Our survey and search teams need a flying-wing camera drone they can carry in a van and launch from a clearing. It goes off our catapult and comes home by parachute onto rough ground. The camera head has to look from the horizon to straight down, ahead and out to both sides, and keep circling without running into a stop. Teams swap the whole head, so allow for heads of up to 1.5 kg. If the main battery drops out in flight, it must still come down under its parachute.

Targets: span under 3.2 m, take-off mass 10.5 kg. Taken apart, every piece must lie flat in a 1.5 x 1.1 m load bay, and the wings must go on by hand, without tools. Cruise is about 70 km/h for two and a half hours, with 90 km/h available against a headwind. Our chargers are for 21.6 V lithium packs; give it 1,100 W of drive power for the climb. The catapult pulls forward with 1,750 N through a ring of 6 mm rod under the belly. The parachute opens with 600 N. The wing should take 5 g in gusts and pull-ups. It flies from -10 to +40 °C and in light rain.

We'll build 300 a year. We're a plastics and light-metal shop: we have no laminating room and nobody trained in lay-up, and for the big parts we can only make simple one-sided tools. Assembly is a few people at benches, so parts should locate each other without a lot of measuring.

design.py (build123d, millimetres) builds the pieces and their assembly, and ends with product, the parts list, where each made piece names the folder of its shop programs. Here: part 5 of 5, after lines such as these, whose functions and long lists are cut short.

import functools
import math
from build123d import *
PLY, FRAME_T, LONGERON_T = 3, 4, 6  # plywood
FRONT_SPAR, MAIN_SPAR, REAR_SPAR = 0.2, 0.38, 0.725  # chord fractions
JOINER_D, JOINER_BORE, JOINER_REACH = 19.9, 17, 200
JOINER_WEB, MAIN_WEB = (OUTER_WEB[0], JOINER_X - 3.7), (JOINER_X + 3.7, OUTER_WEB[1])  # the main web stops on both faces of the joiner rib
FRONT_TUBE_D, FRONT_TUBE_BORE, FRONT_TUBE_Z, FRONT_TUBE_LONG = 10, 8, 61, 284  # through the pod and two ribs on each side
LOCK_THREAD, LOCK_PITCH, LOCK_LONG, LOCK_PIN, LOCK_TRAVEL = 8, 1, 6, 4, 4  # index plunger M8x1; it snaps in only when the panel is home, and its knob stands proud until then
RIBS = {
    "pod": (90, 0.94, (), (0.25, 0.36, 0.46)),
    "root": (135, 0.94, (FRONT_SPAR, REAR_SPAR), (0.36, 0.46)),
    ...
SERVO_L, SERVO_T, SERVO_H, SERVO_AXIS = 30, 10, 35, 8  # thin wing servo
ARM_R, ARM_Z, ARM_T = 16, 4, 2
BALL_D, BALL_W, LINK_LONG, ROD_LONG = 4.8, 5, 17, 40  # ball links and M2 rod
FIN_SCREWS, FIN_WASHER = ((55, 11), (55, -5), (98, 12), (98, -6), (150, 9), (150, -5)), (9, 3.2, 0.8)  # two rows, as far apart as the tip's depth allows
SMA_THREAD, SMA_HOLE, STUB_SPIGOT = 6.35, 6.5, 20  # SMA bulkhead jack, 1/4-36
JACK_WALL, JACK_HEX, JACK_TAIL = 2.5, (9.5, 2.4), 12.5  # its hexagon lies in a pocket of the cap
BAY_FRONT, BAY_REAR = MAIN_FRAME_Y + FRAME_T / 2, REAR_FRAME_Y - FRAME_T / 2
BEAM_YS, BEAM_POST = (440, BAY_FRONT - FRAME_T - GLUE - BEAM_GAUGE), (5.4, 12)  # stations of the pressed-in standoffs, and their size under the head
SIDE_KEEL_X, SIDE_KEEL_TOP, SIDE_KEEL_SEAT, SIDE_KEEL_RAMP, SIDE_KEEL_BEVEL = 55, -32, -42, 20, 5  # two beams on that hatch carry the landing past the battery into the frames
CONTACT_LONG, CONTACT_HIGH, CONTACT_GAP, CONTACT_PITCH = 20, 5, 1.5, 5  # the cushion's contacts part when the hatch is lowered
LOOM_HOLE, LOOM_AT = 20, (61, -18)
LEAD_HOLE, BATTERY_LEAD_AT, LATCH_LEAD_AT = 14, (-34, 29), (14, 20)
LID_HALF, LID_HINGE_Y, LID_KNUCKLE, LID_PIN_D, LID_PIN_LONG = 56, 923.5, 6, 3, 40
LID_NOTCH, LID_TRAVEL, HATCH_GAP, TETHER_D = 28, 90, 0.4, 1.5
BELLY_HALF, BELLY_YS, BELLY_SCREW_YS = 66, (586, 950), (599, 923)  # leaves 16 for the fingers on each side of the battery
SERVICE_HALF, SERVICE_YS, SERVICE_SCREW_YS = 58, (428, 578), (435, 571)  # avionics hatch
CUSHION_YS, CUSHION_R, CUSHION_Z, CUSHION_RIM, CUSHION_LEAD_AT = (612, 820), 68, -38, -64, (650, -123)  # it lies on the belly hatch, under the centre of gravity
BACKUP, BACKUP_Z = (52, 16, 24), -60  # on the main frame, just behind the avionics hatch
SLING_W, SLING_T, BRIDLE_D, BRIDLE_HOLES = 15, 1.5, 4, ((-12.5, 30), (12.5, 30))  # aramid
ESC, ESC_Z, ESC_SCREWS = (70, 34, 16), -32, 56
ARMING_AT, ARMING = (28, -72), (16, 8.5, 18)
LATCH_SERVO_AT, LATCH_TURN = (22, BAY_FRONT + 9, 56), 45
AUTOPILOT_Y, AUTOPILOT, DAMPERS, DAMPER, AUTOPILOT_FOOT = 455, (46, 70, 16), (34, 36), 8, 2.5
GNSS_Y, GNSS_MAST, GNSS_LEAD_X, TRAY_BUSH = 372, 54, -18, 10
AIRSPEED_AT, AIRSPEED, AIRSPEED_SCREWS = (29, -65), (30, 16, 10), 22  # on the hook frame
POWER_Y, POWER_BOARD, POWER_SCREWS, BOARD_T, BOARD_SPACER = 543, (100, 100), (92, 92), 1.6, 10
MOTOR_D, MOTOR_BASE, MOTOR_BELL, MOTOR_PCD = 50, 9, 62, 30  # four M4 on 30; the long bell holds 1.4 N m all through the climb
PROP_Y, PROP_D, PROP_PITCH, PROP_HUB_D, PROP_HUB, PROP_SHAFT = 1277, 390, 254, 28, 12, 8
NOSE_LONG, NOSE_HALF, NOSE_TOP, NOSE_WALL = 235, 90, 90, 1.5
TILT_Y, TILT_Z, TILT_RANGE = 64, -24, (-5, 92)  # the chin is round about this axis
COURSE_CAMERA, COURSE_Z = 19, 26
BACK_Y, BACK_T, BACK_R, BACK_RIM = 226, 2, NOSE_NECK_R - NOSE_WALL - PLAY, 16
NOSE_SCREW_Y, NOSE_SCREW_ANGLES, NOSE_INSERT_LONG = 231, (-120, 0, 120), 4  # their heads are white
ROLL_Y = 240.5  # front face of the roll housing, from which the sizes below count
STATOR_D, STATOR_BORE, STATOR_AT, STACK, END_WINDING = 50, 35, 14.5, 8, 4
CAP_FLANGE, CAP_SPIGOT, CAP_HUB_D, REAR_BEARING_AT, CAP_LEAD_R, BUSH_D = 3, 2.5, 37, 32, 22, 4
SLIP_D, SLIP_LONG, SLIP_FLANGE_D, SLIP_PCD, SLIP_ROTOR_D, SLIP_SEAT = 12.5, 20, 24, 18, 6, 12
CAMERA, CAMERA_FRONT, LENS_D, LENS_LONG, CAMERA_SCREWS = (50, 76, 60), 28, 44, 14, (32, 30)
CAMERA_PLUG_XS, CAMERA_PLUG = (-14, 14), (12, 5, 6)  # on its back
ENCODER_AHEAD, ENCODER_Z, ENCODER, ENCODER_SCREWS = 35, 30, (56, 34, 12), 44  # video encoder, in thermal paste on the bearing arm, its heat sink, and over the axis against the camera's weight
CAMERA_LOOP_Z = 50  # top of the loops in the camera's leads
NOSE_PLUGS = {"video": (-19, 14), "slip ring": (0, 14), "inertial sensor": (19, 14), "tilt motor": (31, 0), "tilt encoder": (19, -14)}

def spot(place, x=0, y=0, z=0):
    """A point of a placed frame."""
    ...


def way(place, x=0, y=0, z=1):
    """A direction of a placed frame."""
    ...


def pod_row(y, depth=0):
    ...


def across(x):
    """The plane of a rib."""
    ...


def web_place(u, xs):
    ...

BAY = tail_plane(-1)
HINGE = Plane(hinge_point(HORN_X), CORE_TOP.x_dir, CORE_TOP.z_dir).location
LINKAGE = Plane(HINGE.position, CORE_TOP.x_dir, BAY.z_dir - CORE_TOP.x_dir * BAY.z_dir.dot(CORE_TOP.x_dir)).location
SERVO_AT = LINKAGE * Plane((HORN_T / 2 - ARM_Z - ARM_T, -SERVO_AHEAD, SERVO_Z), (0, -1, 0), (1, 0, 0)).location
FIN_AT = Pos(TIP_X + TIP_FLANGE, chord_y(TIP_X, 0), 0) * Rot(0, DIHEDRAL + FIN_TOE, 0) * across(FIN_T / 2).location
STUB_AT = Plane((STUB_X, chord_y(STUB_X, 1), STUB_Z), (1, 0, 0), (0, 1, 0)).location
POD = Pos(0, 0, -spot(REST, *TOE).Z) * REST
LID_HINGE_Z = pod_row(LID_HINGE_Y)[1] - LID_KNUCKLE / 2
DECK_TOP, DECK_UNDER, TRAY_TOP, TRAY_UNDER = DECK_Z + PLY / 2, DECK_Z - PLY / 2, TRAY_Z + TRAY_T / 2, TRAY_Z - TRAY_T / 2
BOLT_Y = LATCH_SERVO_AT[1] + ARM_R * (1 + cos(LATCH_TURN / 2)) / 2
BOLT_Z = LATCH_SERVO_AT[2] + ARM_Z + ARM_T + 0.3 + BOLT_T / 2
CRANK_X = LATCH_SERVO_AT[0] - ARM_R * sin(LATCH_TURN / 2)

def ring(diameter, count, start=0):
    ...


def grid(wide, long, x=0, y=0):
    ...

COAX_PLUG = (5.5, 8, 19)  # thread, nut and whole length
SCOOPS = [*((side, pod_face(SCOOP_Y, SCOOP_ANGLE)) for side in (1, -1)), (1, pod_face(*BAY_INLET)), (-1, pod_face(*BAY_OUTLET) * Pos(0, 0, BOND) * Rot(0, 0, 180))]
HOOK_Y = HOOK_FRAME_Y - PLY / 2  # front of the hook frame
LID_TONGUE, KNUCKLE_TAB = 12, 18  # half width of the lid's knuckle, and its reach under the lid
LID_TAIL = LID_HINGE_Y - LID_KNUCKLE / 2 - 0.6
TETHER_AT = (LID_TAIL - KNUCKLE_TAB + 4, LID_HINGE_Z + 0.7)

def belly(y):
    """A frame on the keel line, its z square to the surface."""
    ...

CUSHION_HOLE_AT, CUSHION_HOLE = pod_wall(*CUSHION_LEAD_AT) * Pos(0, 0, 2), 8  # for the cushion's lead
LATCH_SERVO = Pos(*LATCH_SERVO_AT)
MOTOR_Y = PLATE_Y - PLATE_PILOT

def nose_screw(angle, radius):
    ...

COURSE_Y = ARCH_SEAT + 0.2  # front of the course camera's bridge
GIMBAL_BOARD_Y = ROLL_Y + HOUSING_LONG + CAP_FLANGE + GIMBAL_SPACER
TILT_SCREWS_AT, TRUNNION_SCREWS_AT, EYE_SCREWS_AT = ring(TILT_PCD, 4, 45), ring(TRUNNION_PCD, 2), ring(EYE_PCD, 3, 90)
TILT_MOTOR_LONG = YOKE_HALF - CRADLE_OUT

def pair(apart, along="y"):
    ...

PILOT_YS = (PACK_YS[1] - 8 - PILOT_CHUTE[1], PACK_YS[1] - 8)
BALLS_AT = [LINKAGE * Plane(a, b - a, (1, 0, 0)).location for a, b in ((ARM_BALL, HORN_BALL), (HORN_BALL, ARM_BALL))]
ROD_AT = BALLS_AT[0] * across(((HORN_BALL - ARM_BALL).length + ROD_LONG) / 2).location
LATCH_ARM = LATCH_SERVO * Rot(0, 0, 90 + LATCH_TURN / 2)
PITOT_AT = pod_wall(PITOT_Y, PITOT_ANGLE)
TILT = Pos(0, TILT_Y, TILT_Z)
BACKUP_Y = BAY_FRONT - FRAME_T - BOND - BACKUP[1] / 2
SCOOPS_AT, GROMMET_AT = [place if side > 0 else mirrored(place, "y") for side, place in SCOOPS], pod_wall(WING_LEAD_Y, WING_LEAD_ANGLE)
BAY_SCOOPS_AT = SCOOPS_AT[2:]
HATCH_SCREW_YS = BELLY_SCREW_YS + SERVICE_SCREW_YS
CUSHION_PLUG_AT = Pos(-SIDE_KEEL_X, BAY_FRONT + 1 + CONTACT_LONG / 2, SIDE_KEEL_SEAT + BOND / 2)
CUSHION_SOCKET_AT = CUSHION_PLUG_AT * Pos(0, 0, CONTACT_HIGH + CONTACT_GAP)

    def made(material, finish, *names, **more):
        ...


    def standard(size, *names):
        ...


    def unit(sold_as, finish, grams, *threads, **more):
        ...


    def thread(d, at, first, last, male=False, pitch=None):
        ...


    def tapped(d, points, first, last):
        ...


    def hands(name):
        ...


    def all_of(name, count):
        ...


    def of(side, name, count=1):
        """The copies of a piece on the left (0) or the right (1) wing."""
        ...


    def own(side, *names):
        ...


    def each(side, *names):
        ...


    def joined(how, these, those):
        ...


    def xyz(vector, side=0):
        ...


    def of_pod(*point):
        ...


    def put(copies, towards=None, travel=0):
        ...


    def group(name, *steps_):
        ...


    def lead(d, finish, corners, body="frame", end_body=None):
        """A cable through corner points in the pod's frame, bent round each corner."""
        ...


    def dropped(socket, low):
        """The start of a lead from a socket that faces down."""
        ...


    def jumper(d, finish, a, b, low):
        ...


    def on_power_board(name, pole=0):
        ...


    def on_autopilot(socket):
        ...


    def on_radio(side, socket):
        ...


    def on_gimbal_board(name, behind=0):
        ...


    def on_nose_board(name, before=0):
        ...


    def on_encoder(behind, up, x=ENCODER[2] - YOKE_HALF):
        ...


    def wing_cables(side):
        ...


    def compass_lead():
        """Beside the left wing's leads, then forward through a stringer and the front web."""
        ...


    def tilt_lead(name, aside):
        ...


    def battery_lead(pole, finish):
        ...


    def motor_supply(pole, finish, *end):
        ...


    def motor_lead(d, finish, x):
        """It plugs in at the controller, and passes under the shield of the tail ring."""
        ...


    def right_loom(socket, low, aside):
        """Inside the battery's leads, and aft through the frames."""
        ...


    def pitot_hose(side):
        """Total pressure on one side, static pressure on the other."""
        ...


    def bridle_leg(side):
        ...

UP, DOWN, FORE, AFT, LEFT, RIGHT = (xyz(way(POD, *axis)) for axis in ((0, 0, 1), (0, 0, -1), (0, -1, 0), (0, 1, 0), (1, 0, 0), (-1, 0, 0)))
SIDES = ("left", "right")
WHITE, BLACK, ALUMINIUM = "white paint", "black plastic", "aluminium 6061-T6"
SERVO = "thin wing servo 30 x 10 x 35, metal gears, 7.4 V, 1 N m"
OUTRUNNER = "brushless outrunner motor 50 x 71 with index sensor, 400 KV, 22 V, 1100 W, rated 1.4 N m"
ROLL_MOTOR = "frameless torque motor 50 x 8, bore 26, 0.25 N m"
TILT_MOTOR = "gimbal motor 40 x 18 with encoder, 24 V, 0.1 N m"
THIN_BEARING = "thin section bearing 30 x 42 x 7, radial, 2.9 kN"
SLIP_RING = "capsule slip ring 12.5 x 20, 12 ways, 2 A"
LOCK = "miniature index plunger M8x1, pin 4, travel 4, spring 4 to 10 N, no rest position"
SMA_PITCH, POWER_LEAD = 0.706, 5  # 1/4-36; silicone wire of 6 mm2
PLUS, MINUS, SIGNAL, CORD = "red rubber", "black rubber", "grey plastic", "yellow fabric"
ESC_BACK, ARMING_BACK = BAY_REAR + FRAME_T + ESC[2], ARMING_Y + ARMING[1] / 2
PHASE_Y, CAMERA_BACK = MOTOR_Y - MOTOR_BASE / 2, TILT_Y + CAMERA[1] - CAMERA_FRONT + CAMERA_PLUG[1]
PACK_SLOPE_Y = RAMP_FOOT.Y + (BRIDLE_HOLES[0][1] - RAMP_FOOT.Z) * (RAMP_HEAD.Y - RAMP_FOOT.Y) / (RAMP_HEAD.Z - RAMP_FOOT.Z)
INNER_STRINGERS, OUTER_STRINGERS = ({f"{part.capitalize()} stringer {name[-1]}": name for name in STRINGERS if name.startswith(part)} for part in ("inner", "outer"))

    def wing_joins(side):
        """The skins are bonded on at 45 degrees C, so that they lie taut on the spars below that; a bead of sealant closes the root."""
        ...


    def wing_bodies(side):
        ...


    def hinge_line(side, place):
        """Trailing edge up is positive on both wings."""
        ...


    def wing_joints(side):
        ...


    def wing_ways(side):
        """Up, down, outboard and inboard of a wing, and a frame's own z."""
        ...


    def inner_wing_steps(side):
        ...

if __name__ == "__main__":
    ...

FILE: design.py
    def panel_steps(side):
        name, (up, down, out, inboard, along), caps = SIDES[side], wing_ways(side), of(side, "Outer spar cap", 2)
        sockets, balls, spar = of(side, "Link socket", 2), of(side, "Link ball", 2), web_place(MAIN_SPAR, MAIN_WEB) * across(0).location
        inserts, washers, screws = (of(side, piece, len(FIN_SCREWS)) for piece in ("Tip insert", "Fin washer", "Fin screw"))
        return [
            group(f"{name} elevon",
                  put(own(side, "elevon core")), put(each(side, "Elevon lower skin"), along(BAY.location, -1), 20), put(each(side, "Elevon horn"), along(LINKAGE, -1), 30),
                  put(of(side, "Hinge block", 3), along(BAY.location), 20), put(of(side, "Fixed hinge leaf", 3) + of(side, "Moving hinge leaf", 3), along(HINGE), 20), put(of(side, "Leaf screw", 6), along(HINGE), 12), put(each(side, "Elevon upper skin"), along(HINGE), 20)),
            group(f"{name} servo",
                  put(own(side, "servo cover")), put(each(side, "Elevon servo", "Elevon servo arm"), along(LINKAGE), 30), put(of(side, "Servo screw", 2), along(LINKAGE), 15)),
            group(f"{name} pushrod",
                  put(each(side, "Pushrod")), put([sockets[0], balls[0]], along(ROD_AT, -1), 20), put([sockets[1], balls[1]], along(ROD_AT), 20)),
            group(f"{name} panel",
                  put(own(side, "outer lower skin")), put([caps[0], *each(side, "Servo frame"), *own(side, "outer nose strip")], up, 50), put(each(side, "Outer rear web", *OUTER_STRINGERS), up, 60), put(each(side, "Joiner rib"), up, 60),
                  {"put": each(side, "Main web"), "path": [along(spar, 8), along(Pos(), 60)]}, {"put": each(side, "Joiner web"), "path": [along(spar, -8), along(Pos(), 60)]},
                  put(each(side, "Elevon rib", "Outer rib", "End rib"), up, 60), put(each(side, "Panel rib"), along(spar, -1), 10), put(each(side, "Outer sleeve"), inboard, 215), put(each(side, "Joiner"), inboard, 215),
                  put(each(side, "Rear pin", "Wing plug"), out, 35), put(own(side, "tip rib"), up, 40), put(caps[1], up, 30),
                  {"put": [f"@{name} elevon"], "path": [along(HINGE, 3), along(STUB_AT, 130)]}, put(own(side, "outer upper skin"), up, 60),
                  put(inserts, along(FIN_AT), 12), put(each(side, "Fin"), along(FIN_AT), 20), put(washers, along(FIN_AT), 5), put(screws, along(FIN_AT), 15),
                  put(f"@{name} servo", along(BAY.location, -1), 30), put(of(side, "Cover screw", 4), along(BAY.location, -1), 15),
                  put(f"@{name} pushrod", along(SERVO_AT), 20), put(of(side, "Link screw", 2), along(SERVO_AT), 15), put(of(side, "Link nut", 2), along(SERVO_AT, -1), 8)),
            put(f"@{name} panel", out, JOINER_REACH + 10), put(each(side, "Panel lock", "Lock plunger"), down, 20),
        ]

    PIECES = {
        **made("PC", WHITE, "Upper shell", "Lower shell", "Nose shell", "Parachute lid", "Belly hatch", "Avionics hatch", *hands("inner upper skin"), *hands("inner lower skin"), *hands("outer upper skin"), *hands("outer lower skin"), "Elevon upper skin", "Elevon lower skin", "Elevon horn"),
        **made("ABS", "white plastic", "Lid sill", *hands("belly sill"), "Back plate"),
        **made("plywood", WHITE, "Fin"),
        **made("plywood", "plywood", "Hook frame", "Hook keel", "Main frame", "Battery frame", "Rear frame", "Tail frame", "Longeron", "Deck", "Bay wall", "Ramp", "Cushion floor", "Floor keel", *hands("side keel"), *(f"{name.capitalize()} rib" for name in RIBS), "Inner front web", "Inner rear web", "Joiner web", "Main web", "Outer rear web"),
        **made("spruce", "spruce", *hands("inner nose strip"), *hands("outer nose strip")),
        **made("PA12", WHITE, "Lid hinge", "Lid knuckle", "Air scoop", "Jack cap", *hands("tip rib"), *hands("stub fairing"), *hands("servo cover")),
        **made("PA12", "white plastic", "Front frame", "Tail ring", "Front lug", "Rear lug", "Lid catch", "Latch bracket", "Servo frame", "Avionics sill", "Battery guide", "Hinge block"),
        **made("PA12", "black paint", "Window bezel"),
        **made("foam", "light grey foam", *hands("elevon core"), *INNER_STRINGERS, *OUTER_STRINGERS),
        **made("rubber EPDM", "black rubber", "Band gasket"),
        **made("stainless steel 304", "stainless steel", "Launch hook", "Latch bolt", "Kicker spring"), **made("stainless steel 303", "stainless steel", "Rear pin"),
        **made("aluminium 5052-H32", "aluminium", "Motor arm", "Bearing arm", "Cradle"), **made("aluminium 5052-H32", "black anodised aluminium", "Avionics tray"),
        **made(ALUMINIUM, "black anodised aluminium", "Band", "Motor plate"),
        **made(ALUMINIUM, "aluminium", "Dihedral brace", "Roll housing", "Roll cap", "Roll shaft", "Trunnion", "Bearing eye", "Pin socket", "Drive washer"), **made("aluminium 6063-T6", "aluminium", "Tray beam"),
        **made("FR4", "green", "Power board", "Gimbal board", "Nose board"),
        # Machine screws, set screws and plain nuts go in with medium threadlocker; those near polycarbonate have a nylon patch instead.
        **standard("ISO4762 M4x25", "Hook bolt"), **standard("ISO7089 M4", "Hook washer"), **standard("ISO10511 M4", "Hook nut"),
        **standard("ISO7089 M8", "Propeller washer"), **standard("ISO7040 M8", "Propeller nut"), **standard("ISO7380 M4x12", "Motor screw"),
        **standard("INSERT M3x6", "Hatch insert", "Tail insert", "Front insert", "Tip insert"), **standard("INSERT M3x4", "Nose insert"),
        "Beam standoff": unit("headed press-in standoff M3 x 12, knurled for a 5.4 hole, zinc steel", "zinc steel", 1.6, thread(3, (0, 0), 0, BEAM_POST[1])),
        **standard("ISO7380 M3x6", "Board screw", "Standoff screw", "Autopilot screw", "Mast screw", "Tilt stator screw", "Tilt rotor screw", "Eye screw"),

        **standard("ISO7380 M3x8", "Hatch screw", "Housing screw", "Controller screw", "Sensor screw", "Encoder screw", "Trunnion screw", "Tray screw"), "Nose screw": {"bought": "ISO7380 M3x8", "finish": WHITE},
        **standard("ISO7380 M3x10", "Plate screw", "Band screw", "Fin screw", "Radio screw"), "Fin washer": unit("large or penny washer ISO7093 M3, 9 x 0.8, zinc steel", "zinc steel", 0.35, material="mild steel"),
        **standard("ISO4762 M3x12", "Yoke screw"), **standard("ISO4762 M3x40", "Tie screw"),
        **standard("ISO4762 M2x5", "Slip ring screw"), **standard("ISO4762 M2x6", "Camera screw"), **standard("ISO4762 M2x10", "Link screw"), **standard("ISO4032 M2", "Slip ring nut", "Link nut"),
        **standard("ISO4026 M4x6", "Drive set screw"), **standard("ROD M2x40", "Pushrod"), **standard("CLINCH M3", "Clinch nut", "Trunnion nut", "Tray nut"),
        **standard("TAPPING 2.9x13", "Lid hinge screw", "Bracket screw"), **standard("TAPPING 2.2x6.5", "Latch servo screw", "Cover screw", "Servo screw"),
        **standard("TAPPING 2.9x9.5", "Cap screw", "Nose board screw"), **standard("WOOD 2x6", "Leaf screw"),
        **standard("ISO2338 3x40", "Lid pin"), **standard("ISO2338 3x10", "Band dowel"), **standard("ISO2338 2x8", "Drive pin"),
        **standard("BEARING 6804", "Rear bearing outer", "Rear bearing inner"), **standard("BEARING 6801", "Tilt bearing outer", "Tilt bearing inner"),
        "Front bearing outer": unit(THIN_BEARING, "steel", 12), "Front bearing inner": unit(THIN_BEARING, "steel", 10),
        "Circlip": unit("retaining ring for a 20 mm shaft, 1.2 thick", "blackened steel", 1.3),
        "Lead bush": unit("nylon cable bush for a 4 mm hole", BLACK, 0.1), "Tray bush": unit("nylon cable bush for a 10 mm hole", BLACK, 0.2), "Grommet": unit("push-in rubber grommet for a 12 mm hole, bore 8", "black rubber", 0.6, material="rubber", flexible=True),
        "Lid seal": unit("self-adhesive EPDM sponge tape 6 x 2", "black foam", 2, material="foam"),
        "Board spacer": unit("aluminium round spacer M3 x 12, plain, outside 6", "aluminium", 0.7),
        "Standoff": unit("brass pillar M3 x 10, tapped through", "brass", 1.6, thread(3, (0, 0), 0, BOARD_SPACER)),
        "Crank pin": unit("shoulder screw 3 x 2.6, M2", "stainless steel", 0.4, thread(2, (0, 0), 0, -ARM_T, True)),
        "Stop pin": unit("rubber-sleeved stop post 6 x 21.5, M3", "black rubber", 2, thread(3, (0, 0), 0, -3.5, True)),
        "Damper": unit("vibration damper 8 x 8, M3 stud and tapped hole", "black rubber", 1.5, thread(3, (0, 0), 0, 4), thread(3, (0, 0), DAMPER, DAMPER + 5, True)),
        "Inner spar cap": unit("pultruded carbon strip 10 x 1.5", BLACK, 9.5), "Outer spar cap": unit("pultruded carbon strip 10 x 1.5, long", BLACK, 23.3),
        "Inner sleeve": unit("roll-wrapped carbon tube 24 x 20 x 476", BLACK, 99), "Outer sleeve": unit("roll-wrapped carbon tube 22 x 20 x 203", BLACK, 20),
        "Joiner": unit("ground carbon tube 20 x 17 x 400", BLACK, 52), "Front tube": unit("roll-wrapped carbon tube 10 x 8 x 284", BLACK, 12.5),
        "Fixed hinge leaf": unit("pinned nylon hinge 16 x 32", "white plastic", 0.5), "Moving hinge leaf": unit("pinned nylon hinge 16 x 32", "white plastic", 0.4),
        "Link socket": unit("ball link M2, ball 4.8", BLACK, 0.3, {"male": False, "d": 2, "pitch": 0.4, "from": [LINK_LONG, 0, 0], "to": [LINK_LONG - 11, 0, 0]}), "Link ball": unit("ball link M2, ball 4.8", "brass", 0.4),
        **{name: unit(SERVO, BLACK, 25) for name in ("Elevon servo", "Latch servo")},
        **{name: unit(SERVO, "aluminium", 3, thread(2, (ARM_R, 0), ARM_Z + ARM_T, ARM_Z)) for name in ("Elevon servo arm", "Latch servo arm")},
        "Wing socket": unit("6-pin wing connector, socket, 7.4 V 5 A", "green plastic", 3), "Wing plug": unit("6-pin wing connector, plug, 7.4 V 5 A", "green plastic", 3),
        "Panel lock": unit(LOCK, "zinc steel", 4.5, thread(LOCK_THREAD, (0, 0), 0, -LOCK_LONG, True, LOCK_PITCH)), "Lock plunger": unit(LOCK, BLACK, 3),
        "Antenna": unit("stub antenna 29 x 105, SMA", BLACK, 35, thread(SMA_THREAD, (0, 0), 3, 8.5, pitch=SMA_PITCH)),
        "Antenna jack": unit("SMA bulkhead adapter, jack to jack", "brass", 4.5, thread(SMA_THREAD, (0, 0), -JACK_WALL, 8, True, SMA_PITCH), thread(SMA_THREAD, (0, 0), -JACK_WALL - JACK_HEX[1], -JACK_TAIL, True, SMA_PITCH)),
        "Coax plug": unit("SMA crimp plug for RG316", "brass", 3, thread(SMA_THREAD, (0, 0), COAX_PLUG[0], 0, pitch=SMA_PITCH)), "Jack washer": unit("toothed lock washer for SMA, 6.5 x 10 x 0.5", "brass", 0.2),
        "Jack nut": unit("SMA nut 1/4-36", "brass", 0.4, thread(SMA_THREAD, (0, 0), 0, 2, pitch=SMA_PITCH)),
        "Motor stator": unit(OUTRUNNER, "aluminium", 288, *tapped(4, ring(MOTOR_PCD, 4), 0, -7.5)),
        "Motor rotor": unit(OUTRUNNER, "blackened steel", 225, thread(8, (0, 0), PROP_Y - MOTOR_Y + PROP_HUB + 13, PROP_Y - MOTOR_Y + PROP_HUB - 2, True)),
        "Propeller": unit("carbon pusher propeller 390 x 254", BLACK, 48),
        "Motor controller": unit("brushless speed controller 2S to 6S, 5.5 to 26 V, 80 A, with brake and propeller parking", "blue plastic", 75, *tapped(3, pair(ESC_SCREWS, "x"), 0, 6)),
        "Roll stator": unit(ROLL_MOTOR, "copper", 83), "Roll rotor": unit(ROLL_MOTOR, "steel", 32.5),
        "Magnet ring": unit("encoder magnet ring 34 x 20 x 3, diametral, sintered NdFeB N42SH, nickel-plated", "nickel", 13.4),
        "Slip ring": unit(SLIP_RING, BLACK, 7), "Slip ring rotor": unit(SLIP_RING, BLACK, 2),
        "Tilt stator": unit(TILT_MOTOR, "black paint", 42, *tapped(3, TILT_SCREWS_AT, 0, 5)),
        "Tilt rotor": unit(TILT_MOTOR, "black paint", 30, *tapped(3, TILT_SCREWS_AT, TILT_MOTOR_LONG, TILT_MOTOR_LONG - 4.8)),
        "Camera": unit("zoom block camera with inertial sensor, 12 V 4 W", "dark grey paint", 260, *tapped(2, grid(*CAMERA_SCREWS), -CAMERA[2] / 2, 5 - CAMERA[2] / 2)),
        "Course camera": unit("micro camera 19 x 19, 5 V 1 W", BLACK, 8),
        "Arch glass": unit("tinted optical glass 2 mm, cut to shape", "#2b302c plastic", 7, material="glass"),
        "Window pane": unit("tinted optical glass dome, radius 63 x 2, cut to a strip 69 wide", "#2b302c plastic", 57, material="glass"),
        "Video encoder": unit("video encoder with 12 V and 5 V camera outlets, 18 to 26 V 4 W", "aluminium", 40, *tapped(3, pair(ENCODER_SCREWS, "x"), 0, 6)),
        "Autopilot": unit("autopilot with gyros, accelerometers and barometer, 5 V 3 W", "dark grey plastic", 70),
        "Radio modem": unit("radio modem 6 to 26 V 5 W, cooled through its base", "aluminium", 50),
        "Video transmitter": unit("video transmitter 18 to 26 V 8 W, cooled through its base", "aluminium", 55),
        "Satellite receiver": unit("satellite receiver on a mast, 5 V 0.5 W", BLACK, 45, *tapped(3, pair(28), 0, 6)),
        "Air screen": unit("stainless wire gauze, 1 mm mesh, 60% open, disc 24.6", "stainless steel", 0.4),
        "Compass": unit("three-axis compass, potted, 5 V 0.1 W", BLACK, 6),
        "Airspeed sensor": unit("airspeed sensor 5 V 0.1 W", "dark grey plastic", 8, *tapped(3, pair(AIRSPEED_SCREWS, "x"), 0, 6)),
        "Pitot": unit("pitot-static tube 6 mm", "aluminium", 10),
        "Backup cell": unit("lithium iron phosphate backup pack 2S 6.6 V 0.7 Ah 20 C with protection, balancer and thermistor", "blue plastic", 42),
        "Battery": unit("lithium-ion pack 6S7P 21.6 V 40 Ah with protection, fuse, thermistor and webbing handle", "blue plastic", 3130),
        "Battery socket": unit("blind-mating battery socket 90 A", "yellow plastic", 12),
        "Battery strap": unit("hook-and-loop strap 20 mm", "black fabric", 7, material="fabric", flexible=True),
        "Arming socket": unit("XT60 socket 60 A with two signal contacts", "yellow plastic", 4), "Arming plug": unit("XT60 loop plug 60 A with a signal loop", "red plastic", 7),
        "Cushion socket": unit("3-pole spring contact connector, pads, 7.4 V 3 A", BLACK, 1.5), "Cushion plug": unit("3-pole spring contact connector, pins, 7.4 V 3 A", BLACK, 1.2),
        "Parachute": unit("parachute 5 m2 with riser and three-leg aramid bridle of 7 kN, packed", "orange fabric", 360, material="fabric"),
        "Pilot chute": unit("spring-loaded pilot chute 0.15 m2, packed", "orange fabric", 25, material="fabric"),
        "Bridle sling": unit("aramid webbing strap 15 mm, sewn into a loop, 10 kN", CORD, 3, material="fabric", flexible=True),
        "Landing cushion": unit("landing cushion with its own electric release and blower, 7.4 V 10 W, folded in its cover", "white fabric", 150, material="fabric"),
    }

    SHELLS, FRAMES, LONGERONS, WALLS = ["Lower shell-1", "Upper shell-1"], ["Hook frame-1", "Main frame-1", "Rear frame-1", "Tail frame-1"], all_of("Longeron", 2), all_of("Bay wall", 2)
    RAMPS, KEELS, BEAMS = all_of("Ramp", 2), all_of("Floor keel", 2), all_of("Tray beam", 2)
    BELLY_SILLS, SIDE_KEELS = (own(0, name) + own(1, name) for name in ("belly sill", "side keel"))
    NOSE = ["Roll shaft-1", "Front bearing inner-1", "Rear bearing inner-1", "Roll rotor-1", "Circlip-1", "Magnet ring-1", "Slip ring rotor-1", "Back plate-1", *all_of("Nose insert", 3), "Video encoder-1", *all_of("Encoder screw", 2),
            "Nose board-1", *all_of("Nose board screw", 4), "Motor arm-1", "Bearing arm-1", *all_of("Yoke screw", 4), "Tilt stator-1", *all_of("Tilt stator screw", 4), "Bearing eye-1", *all_of("Eye screw", 3), "Tilt bearing outer-1",
            "Nose shell-1", "Window bezel-1", "Window pane-1", "Arch glass-1", "Course camera-1", *all_of("Nose screw", 3)]

    product = {
        "name": "Flying-wing camera drone",
        "yearly": 300,
        "pieces": PIECES,
        "bodies": {
            "frame": ["Lower shell-1"],
            "propeller": ["Motor rotor-1", "Drive washer-1", "Drive set screw-1", *all_of("Drive pin", 2), "Propeller-1", "Propeller washer-1", "Propeller nut-1"],
            **wing_bodies(0), **wing_bodies(1),
            "nose": NOSE,
            "camera": ["Cradle-1", "Tilt rotor-1", *all_of("Tilt rotor screw", 4), "Clinch nut-1", "Stop pin-1", "Trunnion-1", *all_of("Trunnion nut", 2), *all_of("Trunnion screw", 2), "Tilt bearing inner-1", "Camera-1", *all_of("Camera screw", 4)],
            "latch crank": ["Latch servo arm-1", "Crank pin-1"],
            "latch bolt": ["Latch bolt-1"],
            "lid": ["Parachute lid-1", "Lid knuckle-1", "Lid catch-1"],
        },
        "joins": [
            *joined("glue", SHELLS, FRAMES + LONGERONS + ["Front frame-1", "Tail ring-1"]),
            *joined("glue", LONGERONS, FRAMES),
            *joined("glue", FRAMES[1:3], WALLS + ["Deck-1"]),
            *joined("glue", ["Battery frame-1"], ["Lower shell-1", "Deck-1", *LONGERONS, "Battery guide-2"]),
            *joined("glue", ["Front tube-1"], ["Hook frame-1", "Upper shell-1"]),
            *joined("glue", WALLS, ["Deck-1", "Dihedral brace-1", "Upper shell-1"]),
            *joined("glue", RAMPS, ["Deck-1", "Rear frame-1"]),
            *joined("glue", ["Lid sill-1"], WALLS + FRAMES[1:3] + ["Lid seal-1"]),
            *joined("glue", ["Lower shell-1"], [*BELLY_SILLS, "Avionics sill-1", *all_of("Air scoop", len(SCOOPS))]),
            ["Avionics sill-1", "Hook frame-1", "glue"],
            *joined("glue", ["Belly hatch-1", "Cushion floor-1"], KEELS), *joined("glue", ["Cushion floor-1", *SIDE_KEELS], ["Belly hatch-1"]),
            ["Cushion plug-1", SIDE_KEELS[1], "glue"], ["Cushion socket-1", "Battery guide-1", "glue"],
            *joined("glue", BEAMS, LONGERONS), [BEAMS[1], "Main frame-1", "glue"], *joined("press", ["Avionics tray-1"], all_of("Tray nut", 8)),
            ["Air screen-1", "Air scoop-3", "glue"], ["Air screen-2", "Air scoop-4", "glue"],
            ["Compass-1", "Seam rib-1", "glue"],  # in silicone, with no steel near it
            *joined("glue", ["Deck-1"], all_of("Battery guide", 2)),
            *joined("glue", all_of("Hook keel", 2), ["Hook frame-1", "Front frame-1", "Lower shell-1"]),
            *joined("glue", ["Main frame-1"], ["Front lug-1", "Battery guide-1"]),
            *joined("glue", ["Rear frame-1"], ["Rear lug-1", "Arming socket-1"]),
            # The knurled inserts, those of the tip ribs too, are set with heat
            ["Front lug-1", "Hatch insert-1", "press"], ["Rear lug-1", "Hatch insert-2", "press"], *joined("press", ["Avionics sill-1"], ["Hatch insert-3", "Hatch insert-4"]),
            *joined("glue", ["Parachute lid-1"], ["Lid knuckle-1", "Lid catch-1"]),
            *joined("press", ["Front frame-1"], all_of("Front insert", 6)), *([BEAMS[k // 2], standoff, "press"] for k, standoff in enumerate(all_of("Beam standoff", 4))),
            *joined("press", ["Tail ring-1"], all_of("Tail insert", 4)),
            *joined("press", ["Back plate-1"], all_of("Nose insert", 3)),
            ["Lid pin-1", "Lid hinge-1", "glue"], ["Band dowel-1", "Front frame-1", "glue"],
            *joined("press", ["Cradle-1"], ["Clinch nut-1", *all_of("Trunnion nut", 2)]), ["Lead bush-1", "Roll cap-1", "glue"], ["Tray bush-1", "Avionics tray-1", "glue"], *joined("glue", ["Drive washer-1"], all_of("Drive pin", 2)), ["Kicker spring-1", "Latch bracket-1", "glue"],
            ["Battery socket-1", "Deck-1", "glue"], ["Pitot-1", "Lower shell-1", "glue"], *joined("snap", all_of("Grommet", 2), ["Upper shell-1"]),
            ["Arming plug-1", "Arming socket-1", "press"],  # held by its sprung contacts, and pulled by hand
            ["Backup cell-1", "Main frame-1", "glue"], ["Landing cushion-1", "Belly hatch-1", "glue"],  # on self-adhesive hook-and-loop tape
            *joined("tie", all_of("Battery strap", 2), ["Battery-1"]),  # closed by hook and loop
            *joined("tie", all_of("Bridle sling", 2), ["Dihedral brace-1"]), ["Parachute-1", "Deck-1", "rests"], ["Pilot chute-1", "Parachute-1", "rests"],
            ["Front bearing outer-1", "Roll housing-1", "glue"], ["Front bearing inner-1", "Roll shaft-1", "glue"], ["Rear bearing outer-1", "Roll cap-1", "glue"], ["Rear bearing inner-1", "Roll shaft-1", "glue"],
            ["Tilt bearing outer-1", "Bearing eye-1", "glue"], ["Tilt bearing inner-1", "Trunnion-1", "glue"],
            ["Roll stator-1", "Roll housing-1", "glue"], *joined("glue", ["Roll shaft-1"], ["Roll rotor-1", "Magnet ring-1", "Slip ring rotor-1"]), ["Circlip-1", "Roll shaft-1", "snap"],
            *joined("glue", ["Window bezel-1"], ["Nose shell-1", "Window pane-1", "Arch glass-1", "Course camera-1"]),
            *wing_joins(0), *wing_joins(1),
        ],
        "joints": [
            {"name": "propeller", "type": "hinge", "on": "frame", "moves": "propeller", "at": of_pod(0, PROP_Y, 0), "axis": AFT},
            *wing_joints(0), *wing_joints(1),
            {"name": "nose roll", "type": "hinge", "on": "frame", "moves": "nose", "at": of_pod(0, ROLL_Y, 0), "axis": FORE},
            {"name": "camera tilt", "type": "hinge", "on": "nose", "moves": "camera", "at": xyz(spot(POD * TILT)), "axis": LEFT, "range": list(TILT_RANGE)},
            {"name": "latch", "type": "hinge", "on": "frame", "moves": "latch crank", "at": xyz(spot(POD * LATCH_SERVO)), "axis": DOWN, "range": [0, LATCH_TURN]},
            {"name": "bolt", "type": "slide", "on": "frame", "moves": "latch bolt", "at": of_pod(CRANK_X, BOLT_Y, BOLT_Z), "axis": LEFT},
            # The kicker spring lifts the freed lid into the airflow, which throws it back and off its pin; the pilot chute springs out behind it and draws the canopy up the ramps
            {"name": "lid", "type": "hinge", "on": "frame", "moves": "lid", "at": of_pod(0, LID_HINGE_Y, LID_HINGE_Z), "axis": RIGHT, "range": [0, LID_TRAVEL], "after": {"latch": LATCH_TURN}, "holds_by": "load", "lifts_off": True},
        ],
        "stops": [{"joint": "lid", "at": LID_TRAVEL, "between": ["Lid knuckle-1", "Lid hinge-1"]}],
        "loops": [
            *({"between": [f"{SIDES[side]} pushrod", f"{SIDES[side]} elevon"], **hinge_line(side, BALLS_AT[1])} for side in (0, 1)),
            {"between": ["latch bolt", "latch crank"], "type": "slot", "along": AFT, "at": xyz(spot(POD * LATCH_ARM, ARM_R, 0, BOLT_Z - LATCH_SERVO_AT[2])), "axis": UP},
        ],
        "drives": [
            {"joint": "propeller", "by": ["Motor stator-1", "Motor rotor-1"], "rated": 1.4, "peak": 1.4, "speed": 45000},
            *({"joint": f"{SIDES[side]} elevon", "by": each(side, "Elevon servo", "Elevon servo arm"), "rated": 0.45, "peak": 1.35, "speed": 290} for side in (0, 1)),
            {"joint": "nose roll", "by": ["Roll stator-1", "Roll rotor-1"], "rated": 0.25, "peak": 0.7, "speed": 120},
            {"joint": "camera tilt", "by": ["Tilt stator-1", "Tilt rotor-1"], "rated": 0.1, "peak": 0.15, "speed": 120},
            {"joint": "latch", "by": ["Latch servo-1", "Latch servo arm-1"], "rated": 0.33, "peak": 1, "speed": 400},
        ],
        "tools": [{"on": "Roll shaft-1", "at": of_pod(0, NOSE_LONG / 2, 0), "payload_kg": 1.5}],
        "balances": True,
        # Rails
        #   21.6 V, 60 A: battery, socket, power board (shunt), arming plug, motor controller (80 A), three phases to the motor (59 A all through the climb).
        #       The arming plug is the stop: pulled, it cuts the motor. Before the lid is freed, the controller parks the propeller level by the motor's index sensor.
        #       If the battery drops out, the backup cell feeds this rail through a 5 A fuse and a diode: the controller runs from 5.5 V, brakes the windmilling
        #       propeller by shorting its phases, and holds it level with about 1 A. The autopilot frees the lid when the controller reports it parked, or after 3 s without that report.
        #   21.6 V, three branches fused at 2 A: video transmitter, gimbal board, and the radio modem, which has the autopilot's own diode from the backup cell.
        #   7.4 V, 5 A, elevons: a converter of its own on the power board; 4 A peak.
        #   7.4 V, 5 A, recovery: a second converter, for latch servo and cushion; 3.4 A peak.
        #   5 V, 2 A: a third converter, to the autopilot, which supplies the satellite receiver, the compass and the airspeed sensor.
        #   6.6 V, 14 A: the backup cell, on an XT30, stands behind each of these three through a diode of its own. The arming plug's signal loop
        #       switches it on; the power board charges it from the battery, and the autopilot reads its voltage.
        # Loads and sensors
        #   Elevon servos and latch servo (2 A peak each), landing cushion (1.4 A): each has a 3 A fuse and a 3 A plug on the power board, which passes on
        #       the autopilot's signal, and a three-core lead; those of the elevons go through the wing connectors, that of the cushion through spring contacts.
        #   Roll motor (2.5 A peak, 1.8 A rms in each 2 A contact): driver on the gimbal board, three-core lead through the cap. Its encoder chip faces the magnet ring.
        #   Tilt motor (0.6 A peak): second driver on the gimbal board, slip ring, nose board.
        #   Tilt encoder and the camera's inertial sensor: a six-core lead each to the nose board, which sends angle and rates to the gimbal board 1000 times a second,
        #       on the slip ring's CAN pair.
        #   Cameras: video encoder, nose board, slip ring, gimbal board, video transmitter. Each radio has a coaxial lead to its stub.
        "cables": [
            battery_lead(-1, PLUS), battery_lead(1, MINUS),
            motor_supply(1, PLUS, (LOOM_AT[0], 985, -24), (ARMING_AT[0] + 4, 990, -54), (ARMING_AT[0] + 4, 950, -58), (ARMING_AT[0] + 4, ARMING_BACK, -58)),
            motor_supply(-1, MINUS, (LOOM_AT[0] - 3, 960, -20), (26, 960, -20), (26, ESC_BACK, -20)),
            lead(POWER_LEAD, PLUS, [(ARMING_AT[0] - 4, ARMING_BACK, -58), (ARMING_AT[0] - 4, 952, -58), (ARMING_AT[0] - 8, 952, -27), (ARMING_AT[0] - 8, ESC_BACK, -27)]),
            lead(2, SIGNAL, [*dropped(on_power_board("arming"), -52), (64, 528, -46), (64, 552, LOOM_AT[1] + 5), (LOOM_AT[0], 596, LOOM_AT[1] + 5), (LOOM_AT[0], 925, LOOM_AT[1] + 5), (46, 941, -13), (ARMING_AT[0] + 12, 942, -65), (ARMING_AT[0], 938, -65), (ARMING_AT[0], ARMING_BACK, -65)]),
            motor_lead(POWER_LEAD, PLUS, -5.5), motor_lead(POWER_LEAD, MINUS, 0), motor_lead(POWER_LEAD, "yellow rubber", 5.5), motor_lead(2, SIGNAL, -10),
            lead(2.5, SIGNAL, [*right_loom(on_autopilot(2), -53, 2), (-LOOM_AT[0], 955, LOOM_AT[1] + 2), (-26, 955, ESC_Z), (-26, ESC_BACK, ESC_Z)]),
            lead(2.5, SIGNAL, [*right_loom(on_power_board("cushion"), -47, -3), *(spot(CUSHION_SOCKET_AT, 0, CONTACT_PITCH, CONTACT_HIGH + over) for over in (9, 0))]),
            lead(2.5, SIGNAL, [*(spot(CUSHION_PLUG_AT, 0, CONTACT_LONG / 2 + behind, CONTACT_HIGH / 2) for behind in (0, 8)), (6 - SIDE_KEEL_X, CUSHION_LEAD_AT[0], SIDE_KEEL_SEAT + 1), *(spot(CUSHION_HOLE_AT, 0.5, -1.5, -out) for out in (9, 2))]),
            lead(2.5, SIGNAL, [*dropped(on_power_board("latch"), -48), (65, 497, -48), (62, 505, 14), (LATCH_LEAD_AT[0], 570, 23), (LATCH_LEAD_AT[0], LATCH_SERVO_AT[1] - SERVO_T / 2, 23)]),
            *wing_cables(0), *wing_cables(1), compass_lead(),
            jumper(3.5, SIGNAL, on_power_board("autopilot"), on_autopilot(1), -50),
            jumper(2.5, PLUS, on_power_board("radio"), on_radio(0, 2), -36),
            jumper(2.5, PLUS, on_power_board("video"), on_radio(1, 2), -36),
            lead(3, PLUS, [*dropped(on_power_board("backup"), BACKUP_Z), (12, BACKUP_Y - BACKUP[1] / 2, BACKUP_Z)]),
            jumper(2.5, SIGNAL, on_autopilot(5), on_radio(0, 0), -53),
            lead(2, SIGNAL, [*dropped(on_autopilot(4), -47), (AIRSPEED_AT[0], HOOK_Y - AIRSPEED[2] / 2, -47), (AIRSPEED_AT[0], HOOK_Y - AIRSPEED[2] / 2, AIRSPEED_AT[1] + AIRSPEED[1] / 2)]),
            lead(2.5, SIGNAL, [*dropped(on_autopilot(3), -46), (GNSS_LEAD_X, GNSS_Y, -46), (GNSS_LEAD_X, GNSS_Y, TRAY_TOP + GNSS_MAST)]),
            pitot_hose(1), pitot_hose(-1),
            lead(2.5, PLUS, [*dropped(on_power_board("gimbal"), -38), (-28, 400, -38), (-26, 365, -36), (0, 335, -32), on_gimbal_board("supply", 16), on_gimbal_board("supply")]),
            lead(2.5, SIGNAL, [*dropped(on_autopilot(0), -50), (-30, 312, -50), on_gimbal_board("control", 16), on_gimbal_board("control")]),
            lead(2.5, SIGNAL, [*dropped(on_radio(1, 0), -36), (-38, 405, -30), (30, 312, -26), on_gimbal_board("video", 16), on_gimbal_board("video")]),
            lead(3, SIGNAL, [(0, GIMBAL_BOARD_Y + BOARD_T + SLIP_LONG, 0), (0, GIMBAL_BOARD_Y + BOARD_T + SLIP_LONG + 11, 0), on_gimbal_board("slip ring", SLIP_LONG + 6), on_gimbal_board("slip ring")]),
            lead(2.5, SIGNAL, [on_gimbal_board("motor"), on_gimbal_board("motor", 10), (0, GIMBAL_BOARD_Y + BOARD_T + 15, 48), (0, GIMBAL_BOARD_Y - 4, 48), (0, GIMBAL_BOARD_Y - 4, CAP_LEAD_R), (0, ROLL_Y + STATOR_AT + STACK + END_WINDING, CAP_LEAD_R)]),
            *(lead(2, finish, [(x, GIMBAL_BOARD_Y + BOARD_T - 12, 0), (x, BACK_Y - 32, 0), *(Vector(on_nose_board("slip ring", before)) + Vector(2 * x, 0, 0) for before in (17, 0))], "nose", "nose") for x, finish in ((-1.2, PLUS), (1.2, SIGNAL))),
            lead(2.5, SIGNAL, [on_nose_board("video"), on_nose_board("video", 14), on_encoder(8, -10, NOSE_PLUGS["video"][0]), on_encoder(8, -10)], "nose", "nose"),
            tilt_lead("tilt motor", 2), tilt_lead("tilt encoder", -2),
            # The camera's leads hang in loops that are long enough for its whole tilt.
            lead(3, SIGNAL, [on_encoder(0, 0), on_encoder(0, 0, CAMERA_PLUG_XS[0]), *((CAMERA_PLUG_XS[0], y, z) for y, z in ((175, CAMERA_LOOP_Z), (145, CAMERA_LOOP_Z), (180, TILT_Z), (CAMERA_BACK, TILT_Z)))], "nose", "camera"),
            lead(2, SIGNAL, [on_nose_board("inertial sensor"), on_nose_board("inertial sensor", 14), *((CAMERA_PLUG_XS[1], y, z) for y, z in ((192, CAMERA_LOOP_Z), (145, CAMERA_LOOP_Z), (175, TILT_Z), (CAMERA_BACK, TILT_Z)))], "nose", "camera"),
            lead(2, SIGNAL, [on_encoder(14, 10), on_encoder(14, 10, 0), *((0, y, CAMERA_LOOP_Z + 8) for y in (185, 70)), (0, 40, COURSE_Z + 6), (0, COURSE_Y + 16, COURSE_Z + 6)], "nose", "nose"),
            # The lid's tether is looped through its knuckle. The bridle has two legs on the slings, which its pull draws against the bay's walls,
            # and a third through the rear frame; they meet over the centre of gravity, so that the aircraft hangs level.
            lead(TETHER_D, CORD, [(0, PILOT_YS[1], LID_HINGE_Z - 3), (0, PILOT_YS[1] + 6, LID_HINGE_Z - 3), (0, PILOT_YS[1] + 12, TETHER_AT[1]), (0, LID_TAIL - KNUCKLE_TAB, TETHER_AT[1])], "frame", "lid"),
            bridle_leg(0), bridle_leg(1),
            lead(BRIDLE_D, CORD, [(x, y, z) for (x, z), ys in zip(BRIDLE_HOLES, (1, -1)) for y in (PACK_SLOPE_Y, BAY_REAR + FRAME_T + 13)[::ys]]),
        ],
        "order": [
            group("main frame",
                  put("Latch bracket-1"), put("Latch bolt-1", LEFT, 50), {"put": ["Latch servo-1", "Latch servo arm-1"], "path": [xyz(way(POD, 0, 0, -6)), xyz(way(POD, 0, 25, 0))]}, put(all_of("Latch servo screw", 2), AFT, 15), put("Crank pin-1", UP, 12), put("Kicker spring-1", UP, 15),
                  put("Main frame-1", FORE, 20), put(all_of("Bracket screw", 2), FORE, 20), put("Front lug-1", FORE, 20), put("Hatch insert-1", xyz(way(POD * belly(BELLY_SCREW_YS[0]))), 12), put("Battery guide-1", AFT, 20), put("Cushion socket-1", RIGHT, 15)),
            group("rear frame",
                  put("Rear frame-1"), put(["Motor controller-1", "Rear lug-1", "Arming socket-1"], AFT, 25), put("Hatch insert-2", xyz(way(POD * belly(BELLY_SCREW_YS[1]))), 12), put(all_of("Controller screw", 2), FORE, 20)),
            group("battery frame", put("Battery frame-1"), put("Battery guide-2", FORE, 20)),
            group("hook frame",
                  put("Hook keel-1"), put("Launch hook-1", RIGHT, 20), put("Hook keel-2", RIGHT, 20), put(of(1, "Hook washer", 2), RIGHT, 15), put(all_of("Hook bolt", 2), RIGHT, 30),
                  put(of(0, "Hook washer", 2), LEFT, 15), put(all_of("Hook nut", 2), LEFT, 15), put("Hook frame-1", AFT, 15), put("Airspeed sensor-1", UP, 25), put(all_of("Sensor screw", 2), AFT, 12)),
            group("front frame", put("Front frame-1"), put(all_of("Front insert", 6) + ["Band dowel-1"], FORE, 15)),
            group("skeleton",
                  put("Dihedral brace-1"), {"put": all_of("Bridle sling", 2), "in_place": "tied"}, put(WALLS[0], wing_ways(0)[2], 25), put(WALLS[1], wing_ways(1)[2], 25), put("Deck-1", DOWN, 20), put("Battery socket-1", UP, 25),
                  put("@main frame", FORE, 40), put("@rear frame", AFT, 25), put("@battery frame", DOWN, 20), put(RAMPS, UP, 90), put("Lid sill-1", UP, 40), put("Lid seal-1", UP, 15),
                  put(LONGERONS[0], LEFT, 20), put(["@hook frame", "Tail frame-1"], RIGHT, 20), put(LONGERONS[1], RIGHT, 20), put("@front frame", FORE, 20)),
            group("tail ring", put("Tail ring-1"), put(all_of("Tail insert", 4), AFT, 12)),
            group("avionics sill", put("Avionics sill-1"), *(put(f"Hatch insert-{k + 3}", xyz(way(POD * belly(y))), 12) for k, y in enumerate(SERVICE_SCREW_YS))),
            *(group(f"tray beam {k + 1}", put(beam), put(of(k, "Beam standoff", 2), UP, 16)) for k, beam in enumerate(BEAMS)),
            put("Lower shell-1"), put([*BELLY_SILLS, "@avionics sill"], UP, 100), put("@skeleton", UP, 130), put(["@tail ring", "@tray beam 1"], UP, 100), {"put": ["@tray beam 2"], "path": [xyz(way(POD, 0, -15, 0)), xyz(way(POD, 0, 0, 100))]},
            put("Pitot-1", xyz(way(POD * PITOT_AT)), 20), put("Upper shell-1", UP, 110),
            *(group(name, put(f"Air scoop-{k + 3}"), put(f"Air screen-{k + 1}", xyz(-way(POD * BAY_SCOOPS_AT[k])), 8)) for k, name in enumerate(("bay inlet", "bay outlet"))),
            *(put(scoop, xyz(way(POD * place)), 12) for scoop, place in zip((*all_of("Air scoop", 2), "@bay inlet", "@bay outlet"), SCOOPS_AT)),
            *(put(each(side, "Grommet"), xyz(way(POD * GROMMET_AT), side), 12) for side in (0, 1)),
            put("Front tube-1", LEFT, FRONT_TUBE_LONG),
            *inner_wing_steps(0), *inner_wing_steps(1), put("Compass-1", wing_ways(0)[2], 30),
            group("motor", put("Motor plate-1"), put(["Motor stator-1", "Motor rotor-1"], FORE, 50), put(all_of("Motor screw", 4), AFT, 20), put("Drive washer-1", AFT, 40), put("Drive set screw-1", LEFT, 12), put(all_of("Drive pin", 2), AFT, 12)),
            put("@motor", AFT, 85), put(all_of("Plate screw", 4), AFT, 15),
            group("avionics",
                  put("Avionics tray-1"), put(all_of("Tray nut", 8), UP, 8), put([*all_of("Damper", 4), *all_of("Standoff", 4), "Tray bush-1"], DOWN, 20), put(all_of("Standoff screw", 4), UP, 12),
                  put("Satellite receiver-1", UP, 20), put(all_of("Mast screw", 2), DOWN, 12), put("Power board-1", DOWN, 20), put(all_of("Board screw", 4), DOWN, 12)),
            # Radios and autopilot go in and out through the avionics hatch, and the airframe's leads are plugged in there.
            put("@avionics", FORE, 370), put(all_of("Tray screw", 4), DOWN, 15), {"put": ["Backup cell-1"], "path": [xyz(way(POD, 0, -70, 0)), xyz(way(POD, 0, 0, -60))]},
            {"put": ["Autopilot-1"], "path": [xyz(way(POD, *move)) for move in ((0, 0, -17), (0, 40, 0), (0, 0, -70))]}, put(all_of("Autopilot screw", 4), DOWN, 25),
            *({"put": [radio], "path": [xyz(way(POD, *move), side) for move in ((0, 0, -29), (-12, 35, 0), (0, 0, -70))]} for side, radio in enumerate(("Radio modem-1", "Video transmitter-1"))), put(all_of("Radio screw", 4), DOWN, 25),
            group("roll cap", put("Roll cap-1"), put(["Rear bearing outer-1", "Rear bearing inner-1", "Lead bush-1"], AFT, 15)),
            group("gimbal board", put("Gimbal board-1"), put(["Slip ring-1", "Slip ring rotor-1"], AFT, 20), put(all_of("Slip ring screw", 2), AFT, 12), put(all_of("Slip ring nut", 2), FORE, 8)),
            group("roll unit",
                  put("Roll housing-1"), put(["Front bearing outer-1", "Front bearing inner-1"], FORE, 15), put("Band-1", FORE, 20), put(all_of("Housing screw", 4), FORE, 15), put("Roll shaft-1", FORE, 60),
                  put(["Roll stator-1", "Roll rotor-1"], AFT, 40), put("@roll cap", AFT, 25), put("Circlip-1", AFT, 12), put("Magnet ring-1", AFT, 10),
                  put(all_of("Board spacer", 4), AFT, 20), put("@gimbal board", AFT, 25), put(all_of("Tie screw", 4), AFT, 45)),
            put("Band gasket-1", FORE, 15), put("@roll unit", FORE, 80), put(all_of("Band screw", 6), FORE, 20),
            group("back plate", put("Back plate-1"), *(put(f"Nose insert-{k + 1}", xyz(way(POD * nose_screw(angle, 0))), 12) for k, angle in enumerate(NOSE_SCREW_ANGLES)),
                  put("Nose board-1", FORE, 15), put(all_of("Nose board screw", 4), FORE, 15)),
            group("tilt drive",
                  put("Cradle-1"), put("Clinch nut-1", RIGHT, 8), put(all_of("Trunnion nut", 2), LEFT, 8), put("Stop pin-1", LEFT, 10), put(["Tilt stator-1", "Tilt rotor-1"], LEFT, 25), put(all_of("Tilt rotor screw", 4), RIGHT, 12),
                  put("Trunnion-1", RIGHT, 10), put(all_of("Trunnion screw", 2), RIGHT, 12), put("Motor arm-1", LEFT, 15), put(all_of("Tilt stator screw", 4), LEFT, 12)),
            group("bearing arm", put("Bearing eye-1"), put(["Tilt bearing outer-1", "Tilt bearing inner-1"], LEFT, 12), put("Bearing arm-1", LEFT, 12), put(all_of("Eye screw", 3), LEFT, 12),
                  put("Video encoder-1", LEFT, 15), put(all_of("Encoder screw", 2), RIGHT, 12)),
            group("nose shell", put("Window bezel-1"), put("Arch glass-1", FORE, 12), put("Window pane-1", xyz(way(POD, 0, -1, -1).normalized()), 70), put("Course camera-1", AFT, 12), put("Nose shell-1", AFT, 110)),
            put("@back plate", FORE, 25), put("@tilt drive", FORE, 15), put("@bearing arm", RIGHT, 20), put(all_of("Yoke screw", 4), FORE, 15),
            put("Camera-1", UP, 60), put(all_of("Camera screw", 4), DOWN, 12), put("@nose shell", FORE, NOSE_LONG + 10),
            *(put(f"Nose screw-{k + 1}", xyz(way(POD * nose_screw(angle, 0))), 15) for k, angle in enumerate(NOSE_SCREW_ANGLES)),
            put("Battery-1", DOWN, 100), {"put": all_of("Battery strap", 2), "in_place": "tied"},
            group("belly hatch", put("Belly hatch-1"), put(KEELS + SIDE_KEELS, UP, 40), put("Cushion floor-1", UP, 50), put("Cushion plug-1", UP, 15), put("Landing cushion-1", DOWN, 50)),
            put(["@belly hatch", "Avionics hatch-1"], DOWN, 70), *(put(f"Hatch screw-{k + 1}", xyz(way(POD * belly(y))), 15) for k, y in enumerate(HATCH_SCREW_YS)),
            put("Lid hinge-1", UP, 40), put(all_of("Lid hinge screw", 2), FORE, 20), put("Parachute-1", UP, 95), put("Pilot chute-1", UP, 30),

            group("lid", put("Parachute lid-1"), put(["Lid knuckle-1", "Lid catch-1"], DOWN, 20)),
            {"put": ["@lid"], "turn": {"at": of_pod(0, BOLT_Y, pod_row(BOLT_Y)[1]), "axis": LEFT, "angle": 1.4}, "path": [xyz(way(POD, 0, 10, 0.3)), xyz(way(POD, 0, 0, 50))]}, put("Lid pin-1", LEFT, 45),
            *panel_steps(0), *panel_steps(1),
            put("Propeller-1", AFT, 35), put("Propeller washer-1", AFT, 20), put("Propeller nut-1", AFT, 20), put("Arming plug-1", DOWN, 20),
        ],
        "show": [
            {"move": {"propeller": 720, "left elevon": 20, "right elevon": 20}, "seconds": 1.2},
            {"move": {"propeller": 1800, "left elevon": -22, "right elevon": 22, "nose roll": 60, "camera tilt": 45}, "seconds": 1.3},
            {"move": {"propeller": 2880, "left elevon": 22, "right elevon": -22, "nose roll": -60, "camera tilt": 88}, "seconds": 1.3},
            {"move": {"propeller": 3240, "left elevon": 0, "right elevon": 0, "nose roll": 0, "camera tilt": 0}, "seconds": 1},
            {"move": {"latch": LATCH_TURN}, "seconds": 0.4},
            {"move": {"lid": 85}, "seconds": 0.8},
        ],
        "spec": {"size": [2815, None, None], "grams": 10500, "volts": 21.6, "watts": 1100,
                 "loads": [{"on": "Launch hook-1", "newtons": 1750, "way": FORE}, {"on": "Dihedral brace-1", "newtons": 600, "way": UP}]},  # catapult and opening shock
    }
